We need a folding camera quadcopter for beginners. It'll be sold through a large retail chain that reopens our price every January. Plan on 100,000 a year and an ex-factory cost under €35, packed. Anything that adds a tool, a part or a minute on the line has to earn its place. It must weigh under 250 g, and folded, blades on, it has to go in a box of 170 x 140 x 60 mm. Fold and unfold by hand, no tools.

It flies from a handset or a phone, 80 m out in the open, and hovers for 0.24 h on a charge. Stay with a single 3.7 V lithium cell and 24 W in normal flight. The pack comes out by hand, so that we can sell spares, and charges from an ordinary USB phone charger. The front camera gives 1280 x 720 and tilts from straight ahead to straight down during flight; a plain 640 x 480 view of the ground is wanted too. Holding height is enough, it needn't hold position. Beginners land badly, so one leg should take eight times the aircraft's weight without breaking. Worn-out motors cost us a lot in returns last season: I want 50 hours from them.

We're an ordinary consumer-electronics maker: assembly lines, a moulding hall, a toolroom with milling and turning, and the usual suppliers for castings, sheet metal, springs, fasteners, foam, motors, circuit boards and cells.

---

## What the brief turns into

I budget 138 g and size the lift for 159 g, to leave room for growth. That is 1.56 N, or 0.39 N a rotor in a hover. A landing on one leg at eight times the weight is 12.5 N. The folded box rules the layout, and 0.24 h on one cell rules the rotors.

## Folding four rotors into 170 x 140 x 60

| Choice | Option | Result |
|---|---|---|
| Arms | Rigid, only the blades fold | Motor seats alone measure 169.7 + 18.6 = 188 mm across: too wide |
| | All four fold at one level | Front and rear arms must lie side by side; about 19 mm more on each flank takes 148 mm to 186 |
| | **Fold at two levels** | Arms stack along the flanks: 148 x 123 x 52 mm |
| Motors | Brushed | Cheaper, but brushes wear, and returns are the complaint |
| | **Brushless, direct drive** | No brushes or gears |
| Camera drive | Servo on the tilt axis | Its 16.8 mm depth doubles an 8.4 mm pod and puts its mass 22 mm further forward |
| | **Servo in the hull, pushrod** | Slim pods, but a rod and a crank more |

The front hinges sit 21.4 mm above the rear ones. Folded, the rear blades rise to 30.9 mm above the floor and the front beams start at 32.6. The front legs reach down past the rear arms' level and would hit them if they were still open, so the rear arms fold first and open last. Each blade swings on its own screw, which also lets it give way when it hits something.

## Rotors and the single cell

The blade circle is 122 mm. Ideal hover power goes as one over the diameter, so a 100 mm rotor would need 22% more, and there is no flight time to spare. A larger rotor runs into the body: the tips already pass the rear hinge blocks by about 5 mm.

A 1600 mAh pouch, 30 x 50 x 10 mm, weighs 29 g. Hovering draws an estimated 5.7 A, so 1.6 Ah x 0.86 / 5.7 A = 0.24 h. The price of one cell is high current: 13 to 15.6 A at full throttle. The battery connector is a 20 A blade type, the processor limits the sum to 18 A, and the pack's protection opens at 26 A or above.

## Each axis: need against supply

| Axis | Needs | Has |
|---|---|---|
| Rotor | 4.4 N mm to hover; 3.7 A x 2.4 = 8.9 at full throttle | 7 rated, 17 peak, so full throttle is for seconds; two 1.5 x 4 x 2 ball bearings |
| Arm fold | Hold against 7 N mm at start, 17 at the motor's peak | Detent, estimated 130 to 170 N mm; slot ends as stops |
| Camera tilt | Spring 2.8 N mm, plus 0.5 for a 5 g head at 10 mm | Servo, 10 rated, 20 peak, passed on 1:1 |

Each front detent is a pawl on a coil spring. At 14 N/mm, 1.2 mm of preload gives 17 N and the 0.6 mm click takes it to 25 N. The rear hinges have no room beside the eye, so a ribbed ring presses down on it instead.

## Arms that survive a beginner

The beam is 9.4 mm wide and about 10 high; at the hinge it drops to a flat neck of 5.8. The foot of a front leg stands 79 mm from the pin, and the neck is free from about 4 mm out. So 12.5 N x 75 mm = 940 N mm, on 37 mm³ round the wire channel: 25 MPa. In the eye I estimate 29 MPa, about 0.7 of yield for ABS. The eye keeps the neck's full height, because a step there would raise that figure.

Cost decides the hinge. A steel pin, a bracket and a detent housing would be three parts. One glass-filled nylon moulding is pin, plate and front pawl housing, and its hollow pin carries the wires. Cost also decides the arm cover: one shape fits all four arms, with one tool.

## Body, battery and boards

The lower shell carries everything. The top shell reaches down both flanks, so each side is one clean wall. The battery slides in from the tail, in a tunnel that tapers 0.52° a side: it runs loose until it is nearly home, then has 0.25 mm a side. Its last 7.5 mm stand out as a grip, with the latch pad underneath. Above the cell 1.1 mm stays free for swelling.

The flight board lies flat under the top shell between the hinges, where the motor leads arrive. The video board sits in the belly between the two cameras.

## Materials and processes

| Pieces | Material | Process, and what it asks |
|---|---|---|
| Shells, belly cover, arms, covers, camera housings, crank, servo clamp, battery case | ABS | Moulded; walls of 1.0 to 1.2, draft of about 1°, 0.6° on ribs. The lower shell needs three slides |
| Light bar, lamp lenses | PC | Moulded, diffusing |
| Hinge retainers, blades | PA6-GF30 | Moulded; blade trailing edge 0.3 or more so that it fills |
| Pawls, detent rings, trunnion keeper | Acetal | Moulded; they slide, or a pivot turns against them |
| Blade screws | C10C steel, nickel | Cold headed, threads rolled |
| Springs; pushrod | Spring steel; stainless 304 | Coiled; bent |
| Barometer ring and lid | Foam | Die cut |
| Six board types | FR4 | Etched, reflowed in panels |

Motors, servo, cameras, cell, connectors, power switch and common screws are bought. Most joints use one 1.4 mm thread-forming screw in three lengths.

## Wires through a folding joint

Three motor leads and two lamp leads run inside each arm and up through a 3.4 mm bore in the pin. No plug passes that, so they are soldered to the flight board from above. A sleeve too thick for the neck takes any pull. Each camera has a flat flex to the video board; the front one stands in a loop behind the head that feeds the 90° tilt. Two aerials lie along the shell, each with 31 mm bare, a quarter wave at 2.4 GHz.

## Order of assembly and service

1. Motors go on the arms; the front arms are wired and closed.
2. The servo is clamped in the lower shell, the camera head is hooked on its rod, and the bracket slides over both.
3. Front arms drop in from above. Rear arms slide between their cheeks with their channels open, because the leads must be fed up afterwards; their covers follow.
4. Video board, down camera and belly cover; then the flight board and its soldering.
5. Nose light, top shell, battery, blades.

The owner can change a pack by hand and a blade with a 1.5 mm key. A motor needs the top shell and its arm's cover off, at the front the arm as well, and a soldering iron.

## Check against the brief

| Target | Verdict |
|---|---|
| Under 250 g | Met: 138 g budgeted, about 158 with the pieces as drawn, which uses up the room for growth |
| Box 170 x 140 x 60 | Met: 148 x 123 x 52, blades stowed |
| Fold without tools | Met; the blades are swung back first, then the rear arms go before the front ones |
| 0.24 h hover | To be tested: 0.24 on paper, no reserve, so the mouldings must shed weight toward the 138 g |
| 3.7 V, 24 W | Met on paper in a hover: 5.7 A x 3.7 V = 21 W; full throttle takes 48 W |
| 80 m, by handset or phone | A radio serves the one, Wi-Fi the other; range to be tested with each. The handset isn't in the model yet |
| 1280 x 720, tilt 90°; 640 x 480 down | Tilt met; pictures to be tested with the first video boards. The phone shows one camera at a time |
| Height hold | Barometer fitted; to be tested |
| Pack out by hand, USB charging | Both provided; at worst the latch clears its catch by only about 0.1 mm, so its barbs must be shortened or its room deepened before it is tested. At 0.5 A a charge takes over three hours |
| Eight times weight on one leg | To be drop-tested: 29 MPa estimated in the eye; the hinge pin and the retainer's two screws, which take the same moment, must be worked out first |
| 50 h motor life | To be tested |
| 100,000 a year | Not shown: the processes suit it, but 800,000 blades and 400,000 arm covers a year need cavities and cycle times worked out, and the line its minutes per aircraft |
| €35 | Not costed. One-piece hinge retainers, the shared arm cover, unpainted mouldings and no position hold serve it; parts, tools, line time and packing must be added up before release, with a margin for January's price talks |

Weak spots I still have to close:

- The centre of mass lies about 7.5 mm ahead of the rotors' middle, so the front pair carries 55%. At 3.7 V the trimmed thrust is 0.62 / 0.43 = 1.4 times the weight: enough to climb, modest in wind. An emptier pack gives less, which I still have to work out down to 3.0 V; weight has to come off, first at the nose.
- With the motors held at the 18 A limit, their drivers heat the flight board by an estimated 9 W. That is for seconds only: the processor must then bring the motors back to their rated 7 N mm, which still hovers, and stop all four when a rotor is blocked. Neither function is in the model yet; long climbs will be slower for the first. A heating test in the closed shell must set the time allowed and show that the board bears the 9 W x (2.9 A / 4.5 A)² = 3.7 W that remain, or the torque has to come down further.
- The video board's step-up supply is worked out on paper only; the first boards need measuring from 2.8 to 4.2 V.
- Ribs and bosses inside the shells would crack first at a sharp foot, so the shells' drawings call for a radius of 0.3 mm where they meet the walls, about a quarter of the wall; corners in which a part seats, as the down camera does, stay sharp. The model doesn't show these radii.

design.py (build123d, millimetres) builds the pieces and their assembly, and ends with product, the parts list, where each made piece names the folder of its shop programs. Its other words: bodies: what moves as one, the first standing still; joins: how the copies of a body hold; joints: a tree, each at 0 in the pose drawn; stops: copies that meet at the end of a range; loops: pins that close a linkage; followers: pushed along until they touch; springs: their two ends; cables: drawn only; order: each copy with the way it comes from, and how far; show: about six seconds of the product at work; limbs: a latch, tab or flap that bends as part of its piece; yearly: how many are made in a year; spec: the ratings, loads, sizes and flows of such a product; drives: what moves each axis; tools: tool points with their payload; balances: it walks, flies, swims or balances. Part 1 of 3:

FILE: design.py
"""The nose points to -y, the aircraft's left to +x."""

import math
from functools import cache

from build123d import *


# ---- Mouldings and their screws
WALL = 1.2
THIN = 1.0                          # the top shell, covers, lenses and the battery case
DRAFT = 1
FINE_DRAFT = 0.6                    # ribs, bosses and slides
SHUT_DRAFT = 3.5                    # edges along which the halves of a mould shut
PLAY = 0.2
SCREW_D = 1.4                       # thread-forming pan heads
PILOT_D = 1.1
CLEAR_D = 1.6
WELL_D = 3.1
BOSS_D = 3.3
CUP_D = 5.1                         # a boss round a sunk screw head

# ---- Body
NOSE_Y, TAIL_Y, HULL_FRONT = -71, 42.5, -47
HULL_W, HULL_EDGE = 18.5, (0.7, 0.9)                   # half width at the hinge blocks' lids; the chamfer along its bottom
FLOOR_Z, DECK_Z, SHELF_Z = 11.9, 29.5, 32.8
# The shells meet under the shoulders, along the hull's chamfer and under the blocks' lids: each flank is one wall of the top shell
SEAM_Z, SKIRT_Z, LID_Z = 37.3, FLOOR_Z + HULL_EDGE[1], 26
SKIRT_Y, SKIRT_INSIDE = (-22.5, 16), 17.4              # where that wall begins and ends; its half width inside, at the bottom
NOSE_LEAN, TAIL_LEAN = 3, 5
# The spine: y, height of the crown, half width and height of its edge, and the height from which the flank leans in
SPINE = [(-72, 42.9, 10, 42.5, 38), (-63, 46, 10.7, 45.1, 38), (-50, 48.4, 12.5, 46.7, 38), (-36, 49.8, 14.5, 47.4, 38), (-22, 50.3, 16, 47.6, 39),
         (-8, 50.1, 16.6, 47.3, 37.6), (9, 48.6, 16.4, 46, 29), (26, 46, 15.6, 43.6, 23), (43.5, 42.4, 14.3, 40.2, 22)]
SPINE_BEVEL = (2.2, 2.3)
# The shoulders: y, where they leave the spine (x, z), their swell, and the fall of their outer edge
SHOULDERS = [(-72, 10, 42.3, 0, -0.4), (-63, 10.7, 44.8, 0.1, 0.8), (-50, 12.5, 46.1, 1, 0.5), (-36, 14.5, 46.6, 2, -0.6),
             (-22, 16, 46.8, 2.4, -1.4), (-4, 16.6, 46.2, 2, -1.4)]
SHOULDER_W, SHOULDER_Y, SHOULDER_R = 28.4, -32, 132    # their rim is an arc in plan
SHOULDER_END = [(28.4, -22.5), (17.8, -7.5)]           # the slanted face that ends them
NOSE_CORNER = 0.8
NOSE_BLEND, TAIL_BLEND, HUMP_BLEND, BLOCK_BLEND = 0.7, 1.5, 1.2, 0.9
INSIDE_R = 0.6                      # between the walls of a moulding
HUMP = [(0, -20.5, 14.5), (13.6, -7.5, 6), (13.4, 17, 3)]      # half its outline, about HUMP_AT
HUMP_AT, HUMP_TILT, HUMP_H, HUMP_SLOPE = (0, 24, 43.3), -9.5, 2.6, 33
HUMP_GROOVE = (33, 11.5, 1.2)       # y, length, width
CENTRE_SLOT = (-35.4, 31.5, 2.2)
NOSE_RECESS = [(9, -72), (7.3, -63, 2.2)]
NOSE_RECESS_SINK = (0.5, 2.2)       # depth at its back, and the degrees by which it runs out toward the nose
GROOVE_DEPTH = 0.4
BUTTON_Y, BUTTON_D, BUTTON_SLIT, BUTTON_NECK, BUTTON_TAIL = -5, 7.2, 0.6, 3.6, 5.6
BUTTON_ROOT = BUTTON_Y + BUTTON_TAIL
BUTTON_PIN, BUTTON_PAD_Z = (BUTTON_Y - 1.1, 1.4), 48.7  # y and diameter of the pin under the tab, and the pad under its sign; 5 N press it and bend its neck by 1.2%
BUTTON_SIGN_D, BUTTON_SIGN_W = 4.4, 0.6
BUTTON_GAP, BUTTON_TRAVEL = 0.1, 0.25                  # over the switch, and the switch's own
# Rear hinge block, in plan under its lid
BLOCK = [(HULL_W, 16.4), (29.4, 20, 4.5), (29.5, TAIL_Y, 7.5)]
BLOCK_TOP, BLOCK_BEVEL = 28.1, 35
COVE = (19.3, 3.5, 27, 18.6)        # from the lid up into the flank: x of its corner, radius, lean, y where it begins
ROOF = [(18.3, LID_Z - 0.5), (18.1, 27.9), (16.7, DECK_Z)]             # half the tunnel's roof between the blocks, x and z
ROOF_Y, DECK_W = 22, 15.4           # where that begins, and the deck's half width ahead of it
WIRE_NOTCH = (15, 19.7, 27.5, 35.5, LID_Z - 0.3)       # from the block into the body: x0, x1, y0, y1, z
TUNNEL = (17.1, 13, 28.4)           # battery tunnel at its mouth: half width, floor, roof
TUNNEL_DRAFT = 0.52
BAY_W, BAY_BACK, BAY_FLOOR = 11.5, -24, 13.5           # open bay for the servo and the contacts
POD_WINDOW = (11.7, 16.1, 19.2, 27)                    # for the pushrod, and the tilt spring's leg: x0, x1, z0, z1
ROD_GAP = (7.1, 10.1, 11.7, -60.8, 23.4)                # the pushrod comes down through it: x in the nose's floor and in the wall, x1, y0, z0
DECK_WINDOWS = [(-10.3, 10.3, -21, -6.6), (-11.2, 11.2, -3.4, 15.5), (-10.3, 10.3, 18, 39.5)]      # they lighten the tunnel's roof and floor
FLOOR_WINDOWS = [(-6.8, 6.8, -32.5, -25.5), (-7.8, 7.8, -23, 5)]
FLOOR_HOLE = (-13.3, -9.7, -42, -35)                   # for the leads into the belly
SHELL_SCREWS_FRONT, SHELL_SEAT_FRONT = (21.3, -49.6), 35
SHELL_SCREWS_REAR, SHELL_SEAT_REAR = (20.4, 39.5), 20.4
CHIN = (15.2, 36.1, -64)            # the arch under the light bar: half width, height at the nose, y where it runs out

# ---- Light bar
BAR = [(16.2, SEAM_Z), (18.4, 35.3, 0.8), (20.7, 35.3, 0.9), (20.7, 40.1, 0.9)]     # half its outline, x and z
BAR_FLANGE_Y = NOSE_Y + WALL + PLAY                    # behind the nose's wall
STRIP_Y, STRIP_Z, STRIP_SIZE = -65.6, 38.8, (36, 4.4)  # its LED strip
SMALL_BOARD_T = 0.8

# ---- Arms: x runs from the hinge to the motor, z = 0 is the underside of the neck
FRONT_HINGE, FRONT_ARM, FRONT_OPEN, FRONT_FOLD = (22.5, -37, 35), 70, -27, 110
REAR_HINGE, REAR_ARM, REAR_OPEN, REAR_FOLD = (23.7, 33, 13.6), 73, 35, -119    # the blades' tips stay clear of the hinge blocks when the arms flex
ARM_W = 9.4
ARM_BOTTOM, ARM_EAVE, ARM_RIDGE = -2.4, 5.8, 7.6
EYE_H, EYE_BORE, SEAT_PLAY = ARM_EAVE, 5.8, 0.02       # the eye is as high as the neck, with no step
GATE_FLAT = 0.2                     # on the heel
ARM_RAMP = (16, 19.4)               # where the underside drops from the neck to the beam
ARM_STEP, ARM_STEP_SKEW, ARM_STEP_SLOPE = 14.8, 18, 45
SEAT_D, SEAT_TOP, SEAT_FLOOR = 18.6, 4.7, 1.6
SEAT_SCOOP_D, SEAT_RISE = 24, {"front": 0, "rear": 1}  # the rear seats are taller
LEG_ANGLE = -30
LEG = [(4.3, 8.6, 9.5, 4.4), (0, 8.4, 12.9, 4.8), (-35, 8.9, 11.7, 3)]     # z, inner and outer radius, half width
FOOT = [(7.2, 8.8, 2.8), (5.8, 6.2, 2.3)]              # depth, width and corner radius at the seat and at the floor
FOOT_ANGLE, FOOT_BORE = -120, 3.5   # it stands under the seat's front, round a motor screw
NECK_END, NECK_CHANNEL = 17.5, (3.5, 2.8)              # 14 N on the motor give 27 MPa round this channel and 29 in the eye, 0.7 of yield
COVER_START, COVER_END, COVER_SCREWS = 3.2, 60.4, (26, 33.5, 55)
COVER_TUCK = (7.1, 8, 5)            # a rear cover's tongue is tucked over the block's lower cheek: x of that edge, slant, travel
LAMP_X, LAMP_SIZE, LAMP_WINDOW, LAMP_PINS, LAMP_Z = 44.25, (15.6, 6.2), (11, 3), 13.2, 0.8
TIE_X, TIE_Z, TIE_SIZE = 18.2, 1.7, (2.1, 3.3, 2.5)     # the leads' strain relief: bore, outside, length

# ---- Hinges: z = 0 is the top of the eye
PIN_D, PIN_BORE, PIN_L = 5.5, 3.4, 3.1                 # PIN_L down it is a tube; below that a half round, which leaves the leads a window
RETAINER_T = 1.6
FRONT_PLAY, FRONT_TURN, FRONT_FOOT, FRONT_FLANGE_D = 0.13, 40, 1.9, 7.8
FRONT_EARS = (7.8, 135)             # radius and angle of its two screws
REAR_RISE, REAR_TURN, REAR_FOOT, REAR_FLANGE_D = 6, 90, 1.2, 8.7
REAR_EARS, REAR_SEAT = (8.3, 2.4), 4.8                 # its screws: ahead of the pin, and to each side; they sit lower than the spring's plate
LEAD_GROOVE, PLATE_BEVEL = (3.6, 0.9), 1.1             # in that plate, toward the body; on its other side, under the lid's bevel
# The detents hold 130 to 170 N mm, against 7 from a motor that starts on its ramp and 17 at its peak.
# Their notches lie DETENT_LEAD beyond the stops, so that they press the arm on them
RAMP, DETENT_LEAD, DETENT_REST, DETENT_STROKE = 40, 3, 0.2, 0.6
NOTCH_R, PAWL_W, PAWL_COLLAR, PAWL_BACK = 3.9, 2.6, 6.4, 7.4
HOUSING, POCKET = (4.9, 14.9, 6.6), (6.1, 13.8, 4.5)   # round the pawl: from, to, width
SPRING_GUIDE = (8.4, 13, 0.65)      # the ribs over and under the pawl's spring: from, to, height
CAM_D, CAM_T, CAM_RIB, CAM_NOSE, CAM_KEY, CAM_FLAT = 8.8, 1.1, 0.9, 0.6, (6.6, 1.2), 0.5
# Wire, outside, active coils, free and fitted length
PAWL_SPRING = (0.7, 4.2, 4, 7.6, POCKET[1] - PAWL_BACK)                # 17 to 25 N; 5.8 long on the click, solid at 4.9
CAM_SPRING = (0.8, 8.7, 1.75, 8.7, REAR_RISE - DETENT_REST - CAM_T)    # 19 to 22 N; 4.2 long on the click, solid at 3.8

# ---- Size 1503 outrunner, 9 teeth and 12 poles: z = 0 is the underside of its base
BELL_D, BELL_BOTTOM, BELL_TOP, BELL_WALL, BELL_CROWN = 17.8, 3.4, 9.4, 0.6, 2.1
BASE_D, BASE_T, MOTOR_PCD, MOTOR_SCREW_D = 15.8, 1.9, 11, 1.6
STACK_D, STACK_Z, STACK_H, TUBE_D, TEETH, POLES = 14.2, 3.7, 2.9, 5.2, 9, 12
SHAFT_D, BEARING_D, BEARING_W = 1.5, 4, 2              # bearing 681XZZ

# ---- Blades: x runs from the pivot to the tip, z = 0 is the top of the bell
BLADE_PIVOT = 4.9
BLADE_EYE_D, BLADE_EYE_H = 5.6, 2.4
# The section, as shares of chord and thickness: a round nose, and a tail that tapers to an edge of 0.3
AEROFOIL = [(0, 0), (0.012, 0.44), (0.05, 0.8), (0.12, 0.96), (0.24, 1), (0.4, 1), (0.58, 0.99), (0.77, 0.96), (0.91, 0.8), (1, 0.3)]
# x, chord, height of the chord's middle, pitch angle, thickness
# 0.39 N at 5,700 rpm to hover; at full throttle 0.62 N at 3.7 V and 0.74 N on a fresh pack
BLADE = [(1.6, 3.4, 1.1, 8, 1.7), (5, 5.8, 1.5, 14, 1.5), (10, 11.2, 2.3, 17, 1.3), (15, 15.8, 2.5, 17, 1.2), (20, 17.4, 2.3, 17, 1.2),
         (26, 16.6, 2.3, 17.5, 1.2), (32, 15.2, 2.4, 17.5, 1.15), (38, 13.7, 2.5, 17, 1.1), (44, 12.1, 2.6, 16, 1.1), (49, 10.8, 2.7, 15.2, 1.05),
         (53, 9.7, 2.8, 14.6, 1), (57, 8.6, 2.9, 14, 1)]
BLADE_L, BLADE_TIP_R, BLADE_CAMBER = 56, 2.4, 0.045
SHOULDER_D, SHOULDER_L, BLADE_THREAD_D, BLADE_THREAD_L = 2.4, 2.55, 1.6, 2
BLADE_HEAD_D, BLADE_HEAD_H, BLADE_KEY = 5.3, 1.1, 1.5
ROTOR_ANGLES = (44, 143.5, 133.5, 57)                  # front left, front right, rear left, rear right

# ---- Camera: the head, the bracket and the linkage are built about the tilt axis
TILT_AT, TILT_RANGE = (0, -63, 21.3), 90
HEAD = [(4.8, -12.2, 1.5), (8.9, -8.6, 1.5), (9.5, 6, 1.5), (6.8, 9.2, 1.5)]     # half its outline, x and z
HEAD_FRONT, HEAD_BEVEL, HEAD_WAIST, HEAD_BACK = 10.2, 1.1, 3.4, 7.6
HEAD_BACK_FACE = [(6.4, -8.4, 1.5), (8.6, -6.4, 1.5), (9, 4.8, 1.5), (7.2, 6.4, 1.5)]
HEAD_SCREWS = [(6.1, -4.3), (-6.1, 3.3)]
TRUNNION_D, TRUNNION_END, ARBOR_END = 4.6, 11.9, 16.7  # the right one runs on to the pod's wall, as the spring's arbor
# Wire, mean radius, turns, pitch, preload in degrees: 1.6 to 2.8 N mm keep the linkage and the servo's gears on one flank
TILT_SPRING = (0.3, 2.7, 6, 0.6, 120)
SPRING_X, SPRING_LEGS, SPRING_BEND, SPRING_SLOT = -12, (3.2, 17.6), 0.6, (1, 1.4)
FLEX_W, FLEX_T, FLEX_SLOT = 6, 0.15, (13.2, 1, -0.5)   # the cameras' 24-way flex, and its slot in the head: width, height, z
CRANK_X, CRANK_T, CRANK_R, CRANK_ANGLE, CRANK_KEY = 12.1, 2.1, 4.6, 45, (2.4, 3)
ROD_D, ROD_X, ROD_BEND, ROD_HOLE = 1, 15.4, 1.1, 1.1
CAMERA_SIZE, CAMERA_T, BARREL_D, BARREL_L = 8, 3.3, 6.4, 3
POD_X, POD_R, POD_EDGE, POD_CROWN = (10, 18.4), 8.5, 2.6, 250          # the last is the radius of its outer face, in plan
POD_END, POD_HANDLES = 12.4, ((-4.2, 5), (9, 5.5))     # it stands off the hull; y and z of the handles of its front and rear curves
CAP_T, CAP_TOP = 1.4, 2.2           # the caps that close the pods from behind, under the pushrod
POD_SOLE = 0.8                      # the hollow is that much shallower below the axis, which keeps its rim blunt
POD_EYE = (14.2, 3.2, 3.3, 4.8)     # the dark recess: x, z, width, height
POD_BACK = HULL_FRONT - TILT_AT[1] - 0.1
POD_TOP = SHELF_Z - TILT_AT[2]
PYLON_Y = 3.2
EAR_SCREWS, EAR_T = (20.8, -56.6), 1.3
SERVO_Y, SERVO_SIZE, SERVO_OFFSET, SERVO_FACE = -41, (16.8, 8.2, 16.2), 4.1, 10.3  # 2 g servo
SERVO_TOP, SERVO_BACK = TILT_AT[2] - SERVO_OFFSET + SERVO_SIZE[2], SERVO_FACE - SERVO_SIZE[0]
CLAMP_SCREW, CLAMP_PIN, CLAMP_Z = (-2.6, -48.4), (-6.6, -48.4), 37.6

# ---- Belly and boards
BELLY_W, BELLY_Y, BELLY_Z = 15, (-46, 21), 4.6
BELLY_SCREWS, BELLY_SEAT = [(9.6, -41), (-9.6, 16)], 6.7
BELLY_RIBS, BELLY_VENTS, VENT_SIZE = (-11, -8.4, -2, 2, 8.4, 11), (-32, -23.5, -15, -6.5), (1.6, 6)
VENT_X = 5.2
DOWN_CAMERA_Y = 12.5
VIDEO_Y, VIDEO_Z, VIDEO_SIZE, VIDEO_HOLES = -17.5, 7.9, (25, 39), [(10, -8), (-10, 8)]
BOARD_Z, BOARD_T, BOARD_HOLE_D = 34, 0.8, 1.7
# Half its outline; the rear arms' leads come up through the notch: x, y0, y1
BOARD_NOTCH = (13.6, 15.9, 19.7)
BOARD = [(6.5, -38.2, 1), (6.5, -35, 1), (11, -35, 1), (11, -30.5, 1), (15.2, -30.5, 1),
         (15.2, BOARD_NOTCH[1], 0.6), (*BOARD_NOTCH[:2], 0.8), (*BOARD_NOTCH[::2], 0.8), (15.2, BOARD_NOTCH[2], 0.6), (15.2, 37.5, 2)]
BOARD_HOLES = [(12.6, -19.2), (-12.6, -19.2), (12.6, 34.9), (-12.6, 34.9)]
SWITCH_SIZE, SWITCH_BODY_H, SWITCH_H = 6, 3.4, 5
BAROMETER_AT, BAROMETER_SIZE, FOAM_SIZE = (0, -21), (2.5, 2, 0.95), (7, 7, 1.5)
FOAM_WINDOW = 3.8
# Where the leads meet the flight board; the right arms' pads mirror the left ones'
MOTOR_PADS = {"front": [(5.8, -26.3), (9.4, -26.3), (13, -26.3)], "rear": [(11, 22.4), (11, 26), (11, 29.6)]}
LAMP_PADS = {"front": [(12.2, -16), (14, -16)], "rear": [(7, 35.6), (9, 35.6)]}
SERVO_PLUG, VIDEO_PLUG, NOSE_PLUG, AERIAL_PAD, PLUG_H = (10.8, -9.6), (-9.8, -9.6), (11.6, -3.8), (13.6, 14.5), 4.3
LAMP_LEADS, STRIP_LEADS = [(-4.4, 1.1), (-4.4, -1.1)], [(-11.6, 0.85), (-11.6, -0.85)]
LINK_PLUG, FLEX_SOCKET = (-7.2, -15.6), 14.5           # on the video board: the link on top, a camera's socket under each end
WIFI_AT, WIFI_SOCKET = (1.5, 3.6), (-5, 5.2)           # the module, and its aerial's socket on it
PHASE_D, LAMP_WIRE_D, CORE_D, CHARGE_D = 0.7, 0.5, 0.5, 0.6
CONTACT_Y, CONTACT_Z, CONTACT_SIZE, CONTACT_PITCH, CONTACT_BLADE = -30.7, 23.8, (11, 5.6), 5, (0.8, 3.4, 3.4)

# ---- Battery
PACK_FRONT, PACK_END, PACK_Z, PACK_RIM = -27.6, 50, 13.9, 26.5         # its last 7.5 stand out of the tail, as a grip
PACK_PLAY, PACK_EDGE, GUIDE_X = 0.25, 0.4, 12.5        # to the tunnel's walls, which its sides and guide ribs follow
GRIP_Y, GRIP_H, FLANGE_H = (43.3, 46, 48.7), 0.6, 1.2  # the lid's ridges; the first is a flange that covers the tunnel's mouth
GRIP_FROM, GRIP_W, RIDGE_W = 44.6, 12.4, 11.5          # where the grip begins to narrow; half widths of its end and its ridges
CELL_SIZE, CELL_Y, TAPE_T = (30, 50, 10), 4.4, 0.5     # size 103050 pouch; 1.1 are free over it for swelling
TERRACE, TAB_X, TAB_SIZE = (3, 0.6), 6.5, (4, 4.2, 0.2)                # its sealed end, and the nickel tabs
BULKHEAD_Y = 29.7                   # the wall between the cell and the charger
LATCH_W, LATCH_SLIT, LATCH_ROOM = 16, 1, 2.8           # 4 to 6 N on its pad lift the barbs clear
LATCH_ROOT = BULKHEAD_Y + THIN
BARB_X, BARB_W, BARB_Y, BARB_Z = 4.5, 3, (36.8, 40, 40.6), 12.4
PAD_Y, PAD_Z = (44.4, 46.8, 49.2), 11.7                # the ridges of the latch's thumb pad
CHARGER_Y, CHARGER_Z, CHARGER_LEDGES = 43.4, 22.7, (34.6, 42.6)
CHARGER_W, CHARGER_FRONT, CHARGER_BACK = 15.4, -10.6, 5.5
CHARGER = [(CHARGER_W, CHARGER_FRONT, 1), (CHARGER_W, GRIP_FROM - CHARGER_Y - 0.6, 1), (GRIP_W - 0.9, CHARGER_BACK, 1)]     # half its outline
CHARGER_STOPS = (-6, 0, 6)          # ribs that take the plug's push
USB_W = 8.4                         # USB micro-B
PACK_VENTS, LID_VENTS = (1.4, 4.2, 7, 9.8), (8.5, 7, 1.2)              # x in the end face; x, length and width in the lid
SOCKET_L = 5.6
# The protection board stands between the socket and the cell's tabs
PROTECTION_Y, PROTECTION_Z, PROTECTION_SIZE = PACK_FRONT + SOCKET_L + SMALL_BOARD_T, 20.65, (29.8, 11.4)
CHARGE_OUT, CHARGE_IN, THERMISTOR_PADS = [(13.6, -4.3), (13.6, -2.4)], [(13.4, -6.4), (11.4, -6.4)], [(-11.4, -6.4), (-13.4, -6.4)]


# ======== Outlines and drafted bodies

UP = (Align.CENTER, Align.CENTER, Align.MIN)
DOWN = (Align.CENTER, Align.CENTER, Align.MAX)


def tan(degrees):
    return math.tan(math.radians(degrees))


def polar(radius, degrees, about=(0, 0)):
    return (about[0] + radius * math.cos(math.radians(degrees)), about[1] + radius * math.sin(math.radians(degrees)))


def both(half):
    """A whole outline from its right half, which runs from front to back."""
    return list(half) + [(-p[0], *p[1:]) for p in reversed(half) if p[0]]


def flipped(points):
    return [(-p[0], *p[1:]) for p in reversed(points)]


def sides(x, *rest):
    return [(x, *rest), (-x, *rest)]


def rect(x0, x1, y0, y1, r=0):
    return [(x0, y0, r), (x1, y0, r), (x1, y1, r), (x0, y1, r)]


def centred(w, h, r=0, at=(0, 0)):
    return rect(at[0] - w / 2, at[0] + w / 2, at[1] - h / 2, at[1] + h / 2, r)


def outline(points, z=0, inset=0):
    """A closed wire at height z through corners (x, y, radius), listed anticlockwise, drawn in by inset."""
    corners, arcs = [Vector(p[0], p[1], z) for p in points], []
    for k, corner in enumerate(corners):
        a, b = (corner - corners[k - 1]).normalized(), (corners[(k + 1) % len(corners)] - corner).normalized()
        inward = Vector(-a.Y - b.Y, a.X + b.X) / (1 + a.dot(b))
        corner, turn = corner + inward * inset, math.atan2(a.cross(b).Z, a.dot(b))
        if len(points[k]) > 2 and points[k][2]:
            way = math.copysign(1, turn)
            r = max(points[k][2] - way * inset, 0.3)
            run = r * math.tan(abs(turn) / 2)
            arcs.append((corner - a * run, corner + (inward - inward.normalized()) * (way * r), corner + b * run))
        else:
            arcs.append((corner,))
    edges = []
    for arc, following in zip(arcs, arcs[1:] + arcs[:1]):
        edges += [Edge.make_three_point_arc(*arc)] if len(arc) == 3 else []
        edges.append(Edge.make_line(arc[-1], following[0]))
    return Wire(edges)


def stepped(points, levels):
    """A body through one outline at several levels (z, inset)."""
    return Solid.make_loft([outline(points, z, inset) for z, inset in levels], ruled=True)


def drafted(points, z0, z1, angle=DRAFT, inset=0):
    """An outline drawn from z0 to z1, narrowing by its draft."""
    if not angle:
        return Solid.extrude(Face(outline(points, z0, inset)), (0, 0, z1 - z0))
    return stepped(points, [(z0, inset), (z1, inset + abs(z1 - z0) * tan(angle))])


def post(at, d, z0, z1, angle=FINE_DRAFT):
    """A boss, pin or cored hole, of diameter d at z1, that widens toward z0."""
    h = abs(z1 - z0)
    base = Plane((*at, z0), x_dir=(1, 0, 0), z_dir=(0, 0, z1 - z0))
    return Solid.make_cone(d / 2 + h * tan(angle), d / 2, h, base) if angle else Solid.make_cylinder(d / 2, h, base)


def pilot(at, z0, z1, angle=0):
    """The cored hole of a thread-forming screw, with its lead-in at z0; a drafted one has its size half way down."""
    way = math.copysign(1, z1 - z0)
    return [post(at, PILOT_D - abs(z1 - z0) * tan(angle), z0, z1, angle), post(at, PILOT_D - 0.1, z0 - way * 0.05, z0 + way * 0.3, 40)]


def rounded(core, end):
    """A core whose top (end = -1) or bottom (0) is rounded into its sides."""
    with BuildPart(mode=Mode.PRIVATE) as room:
        add(core)
        fillet(room.edges().group_by(Axis.Z)[end], INSIDE_R)
    return room.part


def across(points, x0, x1):
    """An outline in y and z, drawn along x."""
    return Plane.YZ * drafted(points, x0, x1, 0)


def along(points, y0, y1, angle=0, inset=0):
    """An outline in x and z, drawn along y."""
    return Plane.XZ * drafted(points, -y0, -y1, angle, inset)


def pair(solid):
    return [solid, solid.mirror(Plane.YZ)]


# ======== Body

def shoulder_width(y):
    return SHOULDER_W - SHOULDER_R + math.sqrt(SHOULDER_R ** 2 - (y - SHOULDER_Y) ** 2)


def flank(z):
    """The hull's half width at height z."""
    return HULL_W + (z - LID_Z) * tan(FINE_DRAFT)


def tail(z):
    """Where the top shell ends at height z."""
    return TAIL_Y + 0.02 - (z - LID_Z) * tan(TAIL_LEAN)


def flank_inside(z):
    return SKIRT_INSIDE - (z - SKIRT_Z) * tan(FINE_DRAFT)


@cache
def spine(wall=0):
    """The crowned back from nose to tail with its two flanks, or the room under it."""
    sections, side, foot = [], flank_inside if wall else flank, FLOOR_Z - 1 - wall
    for y, crown, x, z, knee in SPINE:
        top = z - SPINE_BEVEL[1] - 0.35 * wall
        lean = (top - knee) * tan(2 * DRAFT if wall else DRAFT)
        right = [(side(foot), y, foot), (side(knee), y, knee), (side(knee) - 0.4 * lean, y, 0.6 * knee + 0.4 * top),
                 (min(x + SPINE_BEVEL[0] - wall, side(knee) - lean), y, top), (x - 0.55 * wall, y, z - 0.95 * wall)]
        left = flipped(right)
        sections.append(Wire([Edge.make_line(*right[:2]), Edge.make_bezier(*right[1:4]), Edge.make_line(*right[3:]), Edge.make_three_point_arc(right[-1], (0, y, crown - wall), left[0]),
                              Edge.make_line(*left[:2]), Edge.make_bezier(*left[1:4]), Edge.make_line(*left[3:]), Edge.make_line(left[-1], right[0])]))
    return Solid.make_loft(sections)


@cache
def shoulders(wall=0):
    """The two swells over the front hinges, or the room under them."""
    sections = []
    for y, x, z, swell, fall in SHOULDERS:
        w = shoulder_width(y)
        curve = [(w - wall, y, SEAM_Z), (w - 1.1 * wall - 0.25, y, z - fall - wall), ((x + w) / 2, y, z + swell - 1.15 * wall), (x - 2, y, z - wall - 0.1)]
        other, feet = flipped(curve), sides(w - wall + 0.05, y, SEAM_Z - 1)
        sections.append(Wire([Edge.make_bezier(*curve), Edge.make_line(curve[-1], other[0]), Edge.make_bezier(*other), Edge.make_line(other[-1], feet[1]),
                              Edge.make_line(feet[1], feet[0]), Edge.make_line(feet[0], curve[0])]))
    (x0, y0), (x1, y1) = SHOULDER_END
    nose = shoulder_width(NOSE_Y) - NOSE_CORNER
    plan = both([(nose, NOSE_Y - 0.4), (nose + 15, NOSE_Y + 19), (x0 + (x0 - x1) / 2, y0 + (y0 - y1) / 2), (x1 - (x0 - x1) / 2, y1 - (y0 - y1) / 2)])
    with BuildPart() as swells:
        add(Solid.make_loft(sections))
        add(drafted(plan, SEAM_Z - 2, 52, NOSE_LEAN, wall), mode=Mode.INTERSECT)
        if wall:
            fillet([edge for edge in swells.edges() if edge.center().Z > SEAM_Z + 4 and edge.center().Y > y0 and x1 < abs(edge.center().X) < x0], INSIDE_R)
            # The flanks run on up to the roof
            add(pair(drafted(rect(flank_inside(SEAM_Z) - 0.1, flank(SEAM_Z) + 0.05, SKIRT_Y[0] + 0.1, 0), SEAM_Z - 2, 52, -FINE_DRAFT)), mode=Mode.SUBTRACT)
        else:
            split(bisect_by=Plane.XY.offset(SEAM_Z))
    return swells.part


def hump(wall=0):
    """The raised pad on the tail, or the room in it."""
    with BuildPart() as pad:
        add(Location(HUMP_AT, (HUMP_TILT, 0, 0)) * drafted(both(HUMP), -wall, 6.5, HUMP_SLOPE, wall / 2))
        add(Pos(0, 0, HUMP_H) * spine(wall), mode=Mode.INTERSECT)
        fillet(pad.faces().sort_by(SortBy.AREA)[-2].edges(), INSIDE_R if wall else HUMP_BLEND)
    return pad.part


def block_plan(inner):
    """The left hinge block, run on into the body as far as x = inner."""
    (x0, y0), (x1, y1, _) = BLOCK[:2]
    return [(inner, y0 + (inner - x0) * (y1 - y0) / (x1 - x0)), *BLOCK[1:], (inner, TAIL_Y)]


def block_lid(wall=0):
    """The bevelled top of the left hinge block with the cove that runs up into the flank, or the room under them, in which the leads rise."""
    x, r, lean, start = COVE
    sole, top, low = LID_Z - wall, BLOCK_TOP - 0.05, LID_Z - 3
    with BuildPart() as cove:
        add(along([(8, low), (x + r - 0.9 + 1.3 * wall, low), (x + r - 1.2 + 1.3 * wall, top), (x, top, r), (x - 7 * tan(lean), top + 7), (8, top + 7)], start, TAIL_Y + 1, inset=wall))
        add(across([(start + 0.4 * wall, sole), (tail(sole) - 1.05 * wall - 0.04, sole), (tail(top + 8) - 1.05 * wall - 0.04, top + 8),
                    (start + 1.3 * wall + 10 * tan(BLOCK_BEVEL), top + 8), (start + 1.3 * wall, top - 1)], 0, 40), mode=Mode.INTERSECT)
    with BuildPart() as lid:
        add(drafted(block_plan(10), sole, BLOCK_TOP - wall, BLOCK_BEVEL, wall * (1.15 - tan(BLOCK_BEVEL))))
        fillet(lid.edges().group_by(Axis.Z)[-1], INSIDE_R if wall else BLOCK_BLEND)
        add(cove.part)
    return lid.part


@cache
def canopy(wall=0):
    """The whole skin of the top shell, or the room in it."""
    with BuildPart() as skin:
        add(spine(wall))
        add(across([(-90, 0), (tail(0) - wall, 0), (tail(60) - wall, 60), (-90, 60)], -40, 40), mode=Mode.INTERSECT)
        fillet(skin.faces().sort_by(Axis.Y)[-1].edges().sort_by(Axis.Z)[1:], INSIDE_R if wall else TAIL_BLEND)
        add([shoulders(wall), hump(wall)])
        add(pair(block_lid(wall)))
        add(across([(NOSE_Y + wall - SEAM_Z * tan(NOSE_LEAN), 0), (90, 0), (90, 60), (NOSE_Y + wall + (60 - SEAM_Z) * tan(NOSE_LEAN), 60)], -40, 40), mode=Mode.INTERSECT)
        nose = min((face for face in skin.faces() if face.area > 100 and face.center().Z > LID_Z), key=lambda face: face.center().Y)
        fillet([edge for edge in nose.edges() if edge.center().Z > BAR[-1][1]], INSIDE_R if wall else NOSE_BLEND)
    return skin.part


def under_seam():
    """All that lies below the seam of the two shells, seen from the side."""
    (front, back), lean = SKIRT_Y, tan(SHUT_DRAFT)
    return across([(-120, -40), (90, -40), (90, LID_Z), (back, LID_Z), (back - (LID_Z - SKIRT_Z) * lean, SKIRT_Z),
                   (front + (SEAM_Z - SKIRT_Z) * lean, SKIRT_Z), (front, SEAM_Z), (-120, SEAM_Z)], -80, 80)


def roof(end=TAIL_Y + 0.05, play=0):
    """The lower shell rises between the hinge blocks, over the battery's tunnel."""
    return along(both(ROOF), ROOF_Y, end, inset=-play)


def arm_sweep(hinge, opened, fold, reach):
    """The plan that an arm's neck sweeps; its two edges are the stops."""
    first, last = sorted((opened, opened + fold))
    r = ARM_W / 2
    starts = [polar(r, first - 90, hinge), polar(r, last + 90, hinge)]
    heel = [polar(r + 2 * PLAY, last + 90 + (180 - abs(fold)) * k / 3, hinge) for k in (1, 2)]
    return [starts[0], polar(reach, first, starts[0]), polar(1.5 * reach, (first + last) / 2, hinge), polar(reach, last, starts[1]), starts[1], *heel]


def front_slot(z0, z1):
    return pair(drafted(arm_sweep(FRONT_HINGE, FRONT_OPEN, FRONT_FOLD, 27), z0, z1, 0))


def front_notches():
    """In the top shell: room for the necks, and for the ridges of the folded beams."""
    x, y, z = FRONT_HINGE
    ridge = drafted(rect(x - 2.1, x + 8, y + 13.2, y + 27), z + ARM_RIDGE + 0.1, SEAM_Z - 2, -SHUT_DRAFT)
    return pair(drafted(arm_sweep(FRONT_HINGE, FRONT_OPEN, FRONT_FOLD, 27), z + ARM_EAVE + 2 * PLAY, SEAM_Z - 2, -SHUT_DRAFT, -PLAY)) + pair(ridge)


def bar_window():
    return along(both(BAR), NOSE_Y - 2, NOSE_Y + WALL + 0.6, inset=-0.08)


def strip_holders():
    """The plan of the slotted block that holds the left end of the LED strip."""
    x, front, back = STRIP_SIZE[0] / 2, STRIP_Y - SMALL_BOARD_T - 0.12, STRIP_Y + 0.12
    return [(x - 1.5, front - WALL), (x + 1.35, front - WALL), (x + 1.35, back + WALL), (x - 1.5, back + WALL), (x - 1.5, back), (x + 0.15, back), (x + 0.15, front), (x - 1.5, front)]


def top_fittings():
    """What hangs from the top shell's roof: bosses, ribs that lock the LED strip, and the pin that presses the power switch."""
    fittings = [post(at, BOSS_D, 52, SHELL_SEAT_FRONT + WALL) for at in sides(*SHELL_SCREWS_FRONT)]
    fittings += [post(at, BOSS_D - 0.2, BLOCK_TOP + 2, SHELL_SEAT_REAR + WALL) for at in sides(*SHELL_SCREWS_REAR)]
    fittings += pair(drafted(rect(7.5, 8.5, STRIP_Y - 2, STRIP_Y + 1.2), STRIP_Z + STRIP_SIZE[1] / 2 + 0.1, 52, -FINE_DRAFT))
    fittings += [post((0, BUTTON_PIN[0]), BUTTON_PIN[1], 52, BOARD_Z + BOARD_T + SWITCH_H + BUTTON_GAP), post((0, BUTTON_Y), BUTTON_SIGN_D + THIN, 52, BUTTON_PAD_Z)]
    return fittings


def button_slit():
    """A keyhole that is open to the rear: it frees the power button, a tab in the shell."""
    with BuildPart() as slit:
        with BuildSketch(Plane.XY.offset(47.5)), Locations((0, BUTTON_Y)):
            for grow, mode in ((BUTTON_SLIT, Mode.ADD), (0, Mode.SUBTRACT)):
                Circle(BUTTON_D / 2 + grow, mode=mode)
                Rectangle(BUTTON_NECK + 2 * grow, BUTTON_TAIL, align=(Align.CENTER, Align.MIN), mode=mode)
        extrude(amount=4)
    return slit.part


def button_sign():
    with BuildPart() as sign:
        with BuildSketch(Plane.XY.offset(46)), Locations((0, BUTTON_Y)):
            Circle(BUTTON_SIGN_D / 2)
            Circle(BUTTON_SIGN_D / 2 - BUTTON_SIGN_W, mode=Mode.SUBTRACT)
            Rectangle(BUTTON_SIGN_D / 2, BUTTON_SIGN_D, align=(Align.CENTER, Align.MIN), mode=Mode.SUBTRACT)
            Rectangle(BUTTON_SIGN_W, BUTTON_SIGN_D / 2, align=(Align.CENTER, Align.MIN))
        extrude(amount=6)
        add(Pos(0, 0, -GROOVE_DEPTH / 2) * spine(), mode=Mode.SUBTRACT)
    return sign.part


def top_grooves(wall=0):
    """The centre slot, the groove on the hump and the recess on the nose, or the pads that keep the wall even under them."""
    with BuildPart() as slot:
        with BuildSketch(Plane.XY.offset(44)), Locations((0, CENTRE_SLOT[0])):
            SlotOverall(*(size + 1.5 * wall for size in CENTRE_SLOT[1:]), rotation=90)
        extrude(amount=8)
        add(Pos(0, 0, -GROOVE_DEPTH - wall) * spine(), mode=Mode.SUBTRACT)
    with BuildPart() as groove:
        with BuildSketch(Plane.XY.offset(44)), Locations((0, HUMP_GROOVE[0])):
            SlotOverall(*(size + 1.5 * wall for size in HUMP_GROOVE[1:]))
        extrude(amount=8)
        add(Pos(0, 0, HUMP_H - GROOVE_DEPTH - wall) * spine(), mode=Mode.SUBTRACT)
    with BuildPart() as recess:
        add(drafted(both(NOSE_RECESS), 41.5, 50, -10, 0.7 - 0.8 * wall))
        back = Axis((0, NOSE_RECESS[1][1], SPINE[1][1]), (1, 0, 0))
        add(Pos(0, 0, -NOSE_RECESS_SINK[0] - wall) * spine().rotate(back, -NOSE_RECESS_SINK[1]), mode=Mode.SUBTRACT)
    return [slot.part, groove.part, recess.part]


@cache
def top_room():
    """The hollow of the top shell, round its fittings."""
    with BuildPart() as room:
        add(canopy(THIN))
        add(top_grooves(THIN), mode=Mode.SUBTRACT)
        add(top_fittings(), mode=Mode.SUBTRACT)
    return room.part


@cache
def make_top_shell():
    with BuildPart() as shell:
        add(canopy())
        add([under_seam(), roof(TAIL_Y + 1, 0.08)], mode=Mode.SUBTRACT)
        add(top_room(), mode=Mode.SUBTRACT)
        # The bosses reach below the seam
        for fitting in top_fittings()[:4]:
            add(fitting.split(Plane.XY.offset(SEAM_Z + 0.5 if fitting.center().Y < 0 else LID_Z + 0.5), Keep.BOTTOM) or [])
        add([*top_grooves(), button_sign()], mode=Mode.SUBTRACT)
        add([button_slit(), bar_window(), *front_notches()], mode=Mode.SUBTRACT)
        for at in sides(*SHELL_SCREWS_FRONT):
            add(pilot(at, SHELL_SEAT_FRONT + WALL, SHELL_SEAT_FRONT + 7), mode=Mode.SUBTRACT)
        for at in sides(*SHELL_SCREWS_REAR):
            add(pilot(at, SHELL_SEAT_REAR + WALL, SHELL_SEAT_REAR + 6.8), mode=Mode.SUBTRACT)
    return shell.part


def nose_outline(z, inset, back):
    """The plan of the shoulders' rim from the nose back to y = back."""
    ys = (NOSE_Y + NOSE_CORNER + inset, (NOSE_Y + back) / 2, back)
    rim = [(shoulder_width(y) - inset, y, z) for y in ys]
    corner = (shoulder_width(NOSE_Y) - NOSE_CORNER / 2 - inset, NOSE_Y + inset, z)
    other, (left, right) = flipped(rim), sides(*corner)
    return Wire([Edge.make_line(right, left), Edge.make_line(left, rim[0]), Edge.make_three_point_arc(*rim), Edge.make_line(rim[-1], other[0]),
                 Edge.make_three_point_arc(*other), Edge.make_line(other[-1], right)])


def chin(lift=0):
    """The arch under the light bar, in which the camera head turns."""
    w, z, y = CHIN
    slope = (z - SHELF_Z) / (y - NOSE_Y)
    return Solid.make_loft([Plane.XZ * outline(both([(w + 5.5 + lift, top - 6), (w + 0.4 * lift, top)]), -at)
                            for at, top in ((NOSE_Y - 1, z + slope + lift), (y + 2, SHELF_Z - 2 * slope + lift))], ruled=True)


def tunnel_section(y):
    taper = (TAIL_Y - y) * tan(TUNNEL_DRAFT)
    return Plane.XZ * outline(rect(-TUNNEL[0], TUNNEL[0], TUNNEL[1], TUNNEL[2], 1.3), -y, taper)


@cache
def tunnel(beyond=1):
    """The battery tunnel; its two prongs run on beside the bay and pierce the front wall."""
    with BuildPart() as room:
        add(Solid.make_loft([tunnel_section(TAIL_Y + beyond), tunnel_section(HULL_FRONT + 1.5)], ruled=True))
        add(drafted(both([(BAY_W + 0.1, HULL_FRONT), (BAY_W - 0.2, BAY_BACK - 0.5)]), 0, 40, 0), mode=Mode.SUBTRACT)
        add(pair(along(rect(*POD_WINDOW), HULL_FRONT + 1.6, HULL_FRONT - 0.1)))
    return room.part


@cache
def rear_slot():
    """The slot between the cheeks of the left hinge block."""
    x, y, z = REAR_HINGE
    low, high, flare = z - SEAT_PLAY, z + ARM_EAVE + PLAY, 60 * tan(TUNNEL_DRAFT)
    with BuildPart() as slot:
        add(drafted(arm_sweep(REAR_HINGE, REAR_OPEN, REAR_FOLD, 26), low - 2, high + 2, 0))
        add(along([(HULL_W, low), (HULL_W + 60, low - flare), (HULL_W + 60, high + flare), (HULL_W, high)], -40, 90), mode=Mode.INTERSECT)
    return slot.part


def front_ears():
    """Where the two screws of the left front retainer stand: the inner one, and the one ahead of the pin."""
    return [polar(FRONT_EARS[0], FRONT_TURN + way * FRONT_EARS[1], FRONT_HINGE) for way in (1, -1)]


def rear_ears():
    return [(REAR_HINGE[0] + x, REAR_HINGE[1] - REAR_EARS[0]) for x, in sides(REAR_EARS[1])]


def pin_seat(hinge, window):
    """The half-round hole that takes a pin's foot."""
    with BuildPart() as seat:
        add(post((0, 0), PIN_D + PLAY, 0.2, -3, 0))
        add(drafted(rect(0.06, 4, -4, 4), 1, -4, 0), mode=Mode.SUBTRACT)
    return Location(hinge, (0, 0, window)) * seat.part


def rod_notch():
    """The pushrod comes down through the hull's front wall."""
    _, x0, x1, _, z = ROD_GAP
    return drafted(rect(x0, x1, HULL_FRONT - 0.05, HULL_FRONT + 2), z, SEAM_Z, -SHUT_DRAFT)

@cache
def lower_room():
    """The hollows of the lower shell that are open upward: nose, riser, bay and the tubs of the hinge blocks."""
    hx, hy, hz = REAR_HINGE
    fx, fy, fz = FRONT_HINGE
    stop = polar(ARM_W / 2 + WALL, FRONT_OPEN - 90, FRONT_HINGE)
    slot_wall = both([(40, NOSE_Y - 5), (40, stop[1] + (40 - stop[0]) * tan(FRONT_OPEN)), (HULL_W - 3, stop[1] + (HULL_W - 3 - stop[0]) * tan(FRONT_OPEN))])
    with BuildPart() as nose:
        add(Solid.make_loft([nose_outline(SEAM_Z + 1, WALL - 0.15, -35), nose_outline(SHELF_Z + WALL + 0.8, WALL + 0.5, -35), nose_outline(SHELF_Z + WALL, WALL + 1.2, -35)], ruled=True))
        add(drafted(slot_wall, SEAM_Z + 2, SHELF_Z), mode=Mode.INTERSECT)
        add(chin(WALL), mode=Mode.SUBTRACT)
    with BuildPart() as tub:
        add(rounded(drafted(block_plan(HULL_W - THIN + 0.1), LID_Z + 0.1, hz + ARM_EAVE + PLAY + WALL, FINE_DRAFT, THIN), 0))
        bar_y = hy - REAR_EARS[0]
        add(drafted(rect(0, 40, bar_y - BOSS_D / 2, bar_y + BOSS_D / 2), hz + EYE_H + REAR_SEAT, hz, -FINE_DRAFT), mode=Mode.SUBTRACT)
        add(drafted(rect(0, 40, SHELL_SCREWS_REAR[1] - 2.2, 50), hz, SHELL_SEAT_REAR + WALL, 0), mode=Mode.SUBTRACT)
        add(post((hx, hy), CAM_D + PLAY, hz + 3, LID_Z + 0.1, 0))
        add(drafted(rect(*WIRE_NOTCH[:4], 0.6), DECK_Z + 1, WIRE_NOTCH[4], FINE_DRAFT))
    with BuildPart() as room:
        add(nose.part)
        add(rounded(drafted(both([(HULL_W - WALL - 0.1, HULL_FRONT + 1.4, 1), (HULL_W - WALL - 0.1, SKIRT_Y[0] + 3)]), SEAM_Z + 1, DECK_Z), 0))
        add(rounded(drafted(rect(-BAY_W - 0.3, BAY_W + 0.3, HULL_FRONT + 1.6, BAY_BACK), DECK_Z + 1, BAY_FLOOR, FINE_DRAFT), 0))
        add(pair(tub.part))
        add([drafted(rect(*window, 2), DECK_Z + 1, TUNNEL[2] - 1, 0) for window in DECK_WINDOWS])
        add(drafted(rect(ROD_GAP[0], ROD_GAP[2] + PLAY, ROD_GAP[3], HULL_FRONT - 0.2), SEAM_Z, SHELF_Z, 0))
        add(rod_notch())
        add(front_slot(fz - SEAT_PLAY, SEAM_Z + 1))
        add(pair(drafted(rect(15, fx - 2.6, fy - 8, fy + 5), fz - SEAT_PLAY, SEAM_Z + 1, 0)))
        add(pair(Location((fx, fy), FRONT_TURN) * drafted(rect(-HOUSING[1], -2, -HOUSING[2] / 2, HOUSING[2] / 2), fz - SEAT_PLAY, SEAM_Z + 1, 0, -PLAY)))
    return room.part


def lower_fittings():
    """What stands up in the lower shell: posts for boards and retainers, screw seats, the servo's cradle, the battery's stops."""
    servo_bottom, fence = TILT_AT[2] - SERVO_OFFSET, SERVO_Y + SERVO_SIZE[1] / 2 + 0.1
    floor, shelf, retainer_z = BAY_FLOOR - 0.3, SHELF_Z + 0.6, FRONT_HINGE[2] + EYE_H + FRONT_PLAY
    fittings = [post(at, BOSS_D, DECK_Z - 0.3, BOARD_Z, DRAFT) for at in BOARD_HOLES]
    # The front retainers' posts, with webs to the walls, and the ledges on which the pawls slide
    (inner, ahead), level = front_ears(), FRONT_HINGE[2] - SEAT_PLAY
    fittings += pair(post(inner, BOSS_D, DECK_Z - 0.3, retainer_z, DRAFT)) + pair(post(ahead, BOSS_D + 0.1, shelf, retainer_z, DRAFT))
    webs = [(rect(inner[0] - 0.7, inner[0] + 0.7, inner[1], inner[1] + 4.8), retainer_z), (rect(inner[0], HULL_W - 0.8, inner[1] - 0.7, inner[1] + 0.7), level)]
    fittings += [web for plan, z in webs for web in pair(drafted(plan, z, DECK_Z - 0.3, -FINE_DRAFT))]
    fittings += pair(drafted(rect(ahead[0] - 0.9, ahead[0] + 0.7, SHELL_SCREWS_FRONT[1] + 2, ahead[1]), SHELL_SEAT_FRONT + WALL, shelf, -FINE_DRAFT))
    ledges = [(HOUSING[0] + 1.4, level), (SPRING_GUIDE[0], level + SPRING_GUIDE[2])]
    fittings += [ledge for start, z in ledges for ledge in pair(Location(FRONT_HINGE[:2], FRONT_TURN) * drafted(rect(-SPRING_GUIDE[1], -start, -0.7, 0.7), z, DECK_Z - 0.3, -FINE_DRAFT, (z - level) * tan(FINE_DRAFT)))]
    # The seat of the servo's clamp, and the pin that clocks it
    fittings += [post(CLAMP_SCREW, BOSS_D, shelf, CLAMP_Z, DRAFT), post(CLAMP_PIN, 2.2, shelf, CLAMP_Z, DRAFT), post(CLAMP_PIN, 1.2, CLAMP_Z, CLAMP_Z + WALL)]
    # A rib that backs the flight board under its switch
    fittings.append(drafted(rect(0.6 - DECK_W, DECK_W - 0.6, BUTTON_Y - WALL / 2, BUTTON_Y + WALL / 2), BOARD_Z, DECK_Z - 0.3, -FINE_DRAFT))
    fittings += [post(at, CUP_D, shelf, SHELL_SEAT_FRONT + WALL) for at in sides(*SHELL_SCREWS_FRONT)]
    fittings += [post(at, BOSS_D, shelf, SEAM_Z, DRAFT) for at in sides(*EAR_SCREWS)]
    fittings += pair(drafted(strip_holders(), shelf + 0.7, SEAM_Z + 1, FINE_DRAFT))
    fittings += pair(drafted(rect(STRIP_SIZE[0] / 2 - 1.5, STRIP_SIZE[0] / 2 + 1.35, STRIP_Y - 2.12, STRIP_Y + 1.32), shelf + 0.5, STRIP_Z - STRIP_SIZE[1] / 2, FINE_DRAFT))
    fittings.append(drafted(rect(-9.4, 9.4, fence, fence + WALL), 23, floor, -FINE_DRAFT, 0.05))
    fittings += [drafted(rect(x - WALL / 2, x + WALL / 2, HULL_FRONT + 1, fence + 0.5), servo_bottom, floor, -FINE_DRAFT) for x in (-5, 0.5, 8)]
    fittings.append(drafted(rect(SERVO_FACE + 0.02, BAY_W - 0.12, SERVO_Y + 2, fence + 0.5), servo_bottom + 1.5, floor, -FINE_DRAFT))
    fittings += pair(drafted(rect(7.3, 7.3 + WALL, fence + 0.5, PACK_FRONT - 0.08), 20, floor, -FINE_DRAFT))
    fittings.append(drafted(rect(-WALL / 2, WALL / 2, fence + 0.5, CONTACT_Y - CONTACT_SIZE[1] / 2 - 0.15), 23, floor, -FINE_DRAFT))
    # Screens behind the front slots, and ribs that stiffen the deck's edges
    fittings += pair(drafted(rect(HULL_W - WALL - 0.1, HULL_W - 0.1, FRONT_HINGE[1] + 7, SKIRT_Y[0] - PLAY), SEAM_Z - 0.5, FRONT_HINGE[2] + ARM_RIDGE + 0.4, FINE_DRAFT))
    fittings += pair(drafted(rect(DECK_W - THIN - 0.1, DECK_W - 0.1, SKIRT_Y[0] + 1, BOARD_NOTCH[1] - 1.5), DECK_Z - 0.3, DECK_Z + 2, FINE_DRAFT))
    return fittings


def camera_rim():
    """It locates the down camera under the floor, and is open in front for the flex."""
    pocket = centred(CAMERA_SIZE + PLAY, CAMERA_SIZE + PLAY, at=(0, DOWN_CAMERA_Y))
    with BuildPart() as rim:
        add(drafted(pocket, FLOOR_Z + 0.3, FLOOR_Z - 1.6, DRAFT, -THIN))
        add(drafted(pocket, FLOOR_Z + 1, FLOOR_Z - 2, 0), mode=Mode.SUBTRACT)
        add(drafted(rect(-FLEX_W / 2 - PLAY, FLEX_W / 2 + PLAY, 0, DOWN_CAMERA_Y), FLOOR_Z + 1, FLOOR_Z - 2, 0), mode=Mode.SUBTRACT)
    return rim.part


@cache
def make_lower_shell():
    fx, fy, fz = FRONT_HINGE
    hull, (front, back) = both([(HULL_W, HULL_FRONT, 2), *BLOCK]), SKIRT_Y
    video_bosses = [(x, VIDEO_Y + y) for x, y in VIDEO_HOLES]
    with BuildPart() as shell:
        add(stepped(hull, [(z, HULL_W - flank(z)) for z in (SEAM_Z + 1, SKIRT_Z)] + [(FLOOR_Z, HULL_W - flank(SKIRT_Z) + HULL_EDGE[0])]))
        add(Solid.make_loft([nose_outline(z, inset, fy + 14 - inset) for z, inset in ((SEAM_Z, 0), (SHELF_Z + 1.4, 0.6), (SHELF_Z, 1.9))], ruled=True))
        add(under_seam(), mode=Mode.INTERSECT)
        # Between the top shell's flanks the tunnel has only its deck and its floor, whose edges locate them
        add([roof(), drafted(rect(-DECK_W, DECK_W, front, ROOF_Y + 1), DECK_Z, TUNNEL[2] - 1, 0), drafted(rect(0.15 - SKIRT_INSIDE, SKIRT_INSIDE - 0.15, front, back), SKIRT_Z - 0.3, SKIRT_Z + WALL, 0)])
        add([chin(), bar_window(), tunnel(), *pair(rear_slot()), lower_room()], mode=Mode.SUBTRACT)
        add(lower_fittings())
        # Under the floor: bosses for the belly cover and the video board, the down camera's rim, the latch's windows, a hole for the lead
        add([post(at, BOSS_D, FLOOR_Z + 0.3, BELLY_SEAT, DRAFT) for at in BELLY_SCREWS])
        add([post(at, BOSS_D, FLOOR_Z + 0.3, VIDEO_Z + SMALL_BOARD_T, DRAFT) for at in video_bosses])
        add(camera_rim())
        windows = [centred(BARB_W + 0.8, BARB_Y[2] - BARB_Y[0], 0.4, at) for at in sides(BARB_X, (BARB_Y[0] + BARB_Y[2]) / 2 + 0.15)]
        windows += [rect(*FLOOR_HOLE, 1), *[rect(*window, 2) for window in FLOOR_WINDOWS]]
        add([drafted(window, FLOOR_Z - 0.1, BAY_FLOOR + 1, 0) for window in windows], mode=Mode.SUBTRACT)
        screws = [(BELLY_SCREWS, BELLY_SEAT, FLOOR_Z + 0.2), ([CLAMP_SCREW], CLAMP_Z, CLAMP_Z - 4), (video_bosses, VIDEO_Z + SMALL_BOARD_T, FLOOR_Z + 0.45),
                  (BOARD_HOLES, BOARD_Z, DECK_Z - 0.1), (sides(*EAR_SCREWS), SHELF_Z, SEAM_Z + 1)]
        for ears, top in ((front_ears(), fz + EYE_H + FRONT_PLAY), (rear_ears(), REAR_HINGE[2] + EYE_H + REAR_SEAT)):
            screws += [(sides(*spot), top, top - 4) for spot in ears]
        holes = [h for spots, z0, z1 in screws for at in spots for h in pilot(at, z0, z1, FINE_DRAFT)]
        holes += pair(pin_seat(FRONT_HINGE, FRONT_TURN)) + pair(pin_seat(REAR_HINGE, REAR_OPEN + REAR_FOLD / 2))
        for spot, seat, mouth in ((SHELL_SCREWS_FRONT, SHELL_SEAT_FRONT, SHELF_Z), (SHELL_SCREWS_REAR, SHELL_SEAT_REAR, FLOOR_Z)):
            holes += [h for at in sides(*spot) for h in (post(at, WELL_D, mouth - 1, seat, DRAFT), post(at, CLEAR_D, seat - 1, seat + WALL + 0.5, 0))]
        add(holes, mode=Mode.SUBTRACT)
    return shell.part


@cache
def make_light_bar():
    back = BAR_FLANGE_Y
    with BuildPart() as lens:
        add(along(both(BAR), back + THIN, NOSE_Y - 0.1, FINE_DRAFT))
        # A flange behind the nose's wall, and two feet against the LED strip
        add(along(rect(-9, 9, SEAM_Z - 0.4, BAR[-1][1] + 0.8, 0.4), back + THIN, back))
        add(pair(along(rect(14.4, 15.6, SEAM_Z + 0.4, BAR[-1][1] - 0.4), back + 0.5, STRIP_Y - SMALL_BOARD_T - 0.05)))
    return lens.part


def belly_plan():
    return rect(-BELLY_W, BELLY_W, *BELLY_Y, 3.5)


def flex_notch():
    return drafted(rect(-FLEX_W / 2 - 0.5, FLEX_W / 2 + 0.5, BELLY_Y[0] - 1, BELLY_Y[0] + 2), FLOOR_Z + 0.1, FLOOR_Z - 1, 0)


@cache
def make_belly_cover():
    floor = BELLY_Z + THIN
    with BuildPart() as cover:
        add(stepped(belly_plan(), [(FLOOR_Z, 0), (BELLY_Z + 1, 0.5), (BELLY_Z, 1.4)]))
        add(stepped(belly_plan(), [(FLOOR_Z + 1, THIN - 0.1), (floor + 0.5, THIN + 0.5), (floor, THIN + 0.95)]), mode=Mode.SUBTRACT)
        add([post(at, CUP_D - 0.2, floor - 0.2, BELLY_SEAT) for at in BELLY_SCREWS])
        # The down camera's window with its collar, a notch for the front camera's flex, and the ribs outside
        add(post((0, DOWN_CAMERA_Y), BARREL_D + 0.5 + 2 * THIN, floor - 0.2, floor + 1.6))
        add(post((0, DOWN_CAMERA_Y), BARREL_D + 0.5, BELLY_Z - 1, floor + 2), mode=Mode.SUBTRACT)
        add(flex_notch(), mode=Mode.SUBTRACT)
        add([drafted(rect(x - 0.55, x + 0.55, BELLY_Y[0] + 8, 6 if abs(x) < VENT_X else BELLY_Y[1] - 8, 0.5), BELLY_Z + 0.1, BELLY_Z - 0.6, 10) for x in BELLY_RIBS])
        with BuildSketch(Plane.XY.offset(BELLY_Z - 1)), Locations([at for y in BELLY_VENTS for at in sides(VENT_X, y)]):
            SlotOverall(VENT_SIZE[1], VENT_SIZE[0], rotation=90)
        extrude(amount=3, mode=Mode.SUBTRACT)
        for at in BELLY_SCREWS:
            add([post(at, WELL_D, BELLY_Z - 1, BELLY_SEAT - THIN), post(at, CLEAR_D, BELLY_Z, FLOOR_Z, 0)], mode=Mode.SUBTRACT)
    return cover.part


# ======== Arms

def arm_plan(length, inset=0):
    r = ARM_W / 2
    return rect(0, length, -r + inset, r - inset)


def gable(inset, z0):
    """The beam's section in y and z, from z0 up to its ridge."""
    r = ARM_W / 2 - inset
    return both([(r - z0 * tan(DRAFT), z0), (r - ARM_EAVE * tan(DRAFT), ARM_EAVE - 0.7 * inset, INSIDE_R if inset else 0), (0, ARM_RIDGE + 0.2 - 1.05 * inset, 3)])


def underside(x0, x1, lift, drop):
    """A band in x and z that follows the arm's underside, from lift above it to drop below it."""
    line = [(x0, 0), (ARM_RAMP[0], 0), (ARM_RAMP[1], ARM_BOTTOM), (x1, ARM_BOTTOM)]
    return [(x - 0.3 * drop * (0 < k < 3), z - drop) for k, (x, z) in enumerate(line)] + [(x + 0.3 * lift * (0 < k < 3), z + lift) for k, (x, z) in reversed(list(enumerate(line)))]


@cache
def arm_room(length, rise):
    """The channel for the wires, from the eye to the hollow under the motor's seat."""
    inner = ARM_W / 2 - WALL
    with BuildPart() as room:
        add(rounded(drafted(rect(NECK_END, length - SEAT_SCOOP_D / 2, -inner, inner), ARM_BOTTOM - 1, ARM_EAVE - WALL, FINE_DRAFT), -1))
        add(across(gable(WALL + 0.1, 3), ARM_STEP + 5, length - SEAT_SCOOP_D / 2 - 1))
        add(drafted(rect(NECK_END, length - 7, -inner, inner), ARM_BOTTOM - 1, THIN, FINE_DRAFT))
        add(rounded(drafted(rect(0, NECK_END + 1, -NECK_CHANNEL[0] / 2, NECK_CHANNEL[0] / 2), NECK_CHANNEL[1], ARM_BOTTOM - 1, -FINE_DRAFT), -1))
        add(drafted(rect(length - SEAT_SCOOP_D / 2 - 1, length - 6.5, -inner + 0.1, inner - 0.1), 0, SEAT_TOP + rise - WALL, DRAFT))
        add(rounded(post((length, 0), SEAT_D - 2 * WALL, ARM_BOTTOM - 1, SEAT_FLOOR + rise - WALL, DRAFT), -1))
    return room.part


def leg():
    sections = [outline(rect(r0, r1, -w, w, min(0.9, (r1 - r0) / 3)), z) for z, r0, r1, w in LEG]
    return Solid.make_loft(sections, ruled=True)


def seat_cup(length, rise):
    return post((length, 0), SEAT_D - 2 * WALL - 0.1, SEAT_TOP + rise + 1, SEAT_FLOOR + rise, DRAFT)
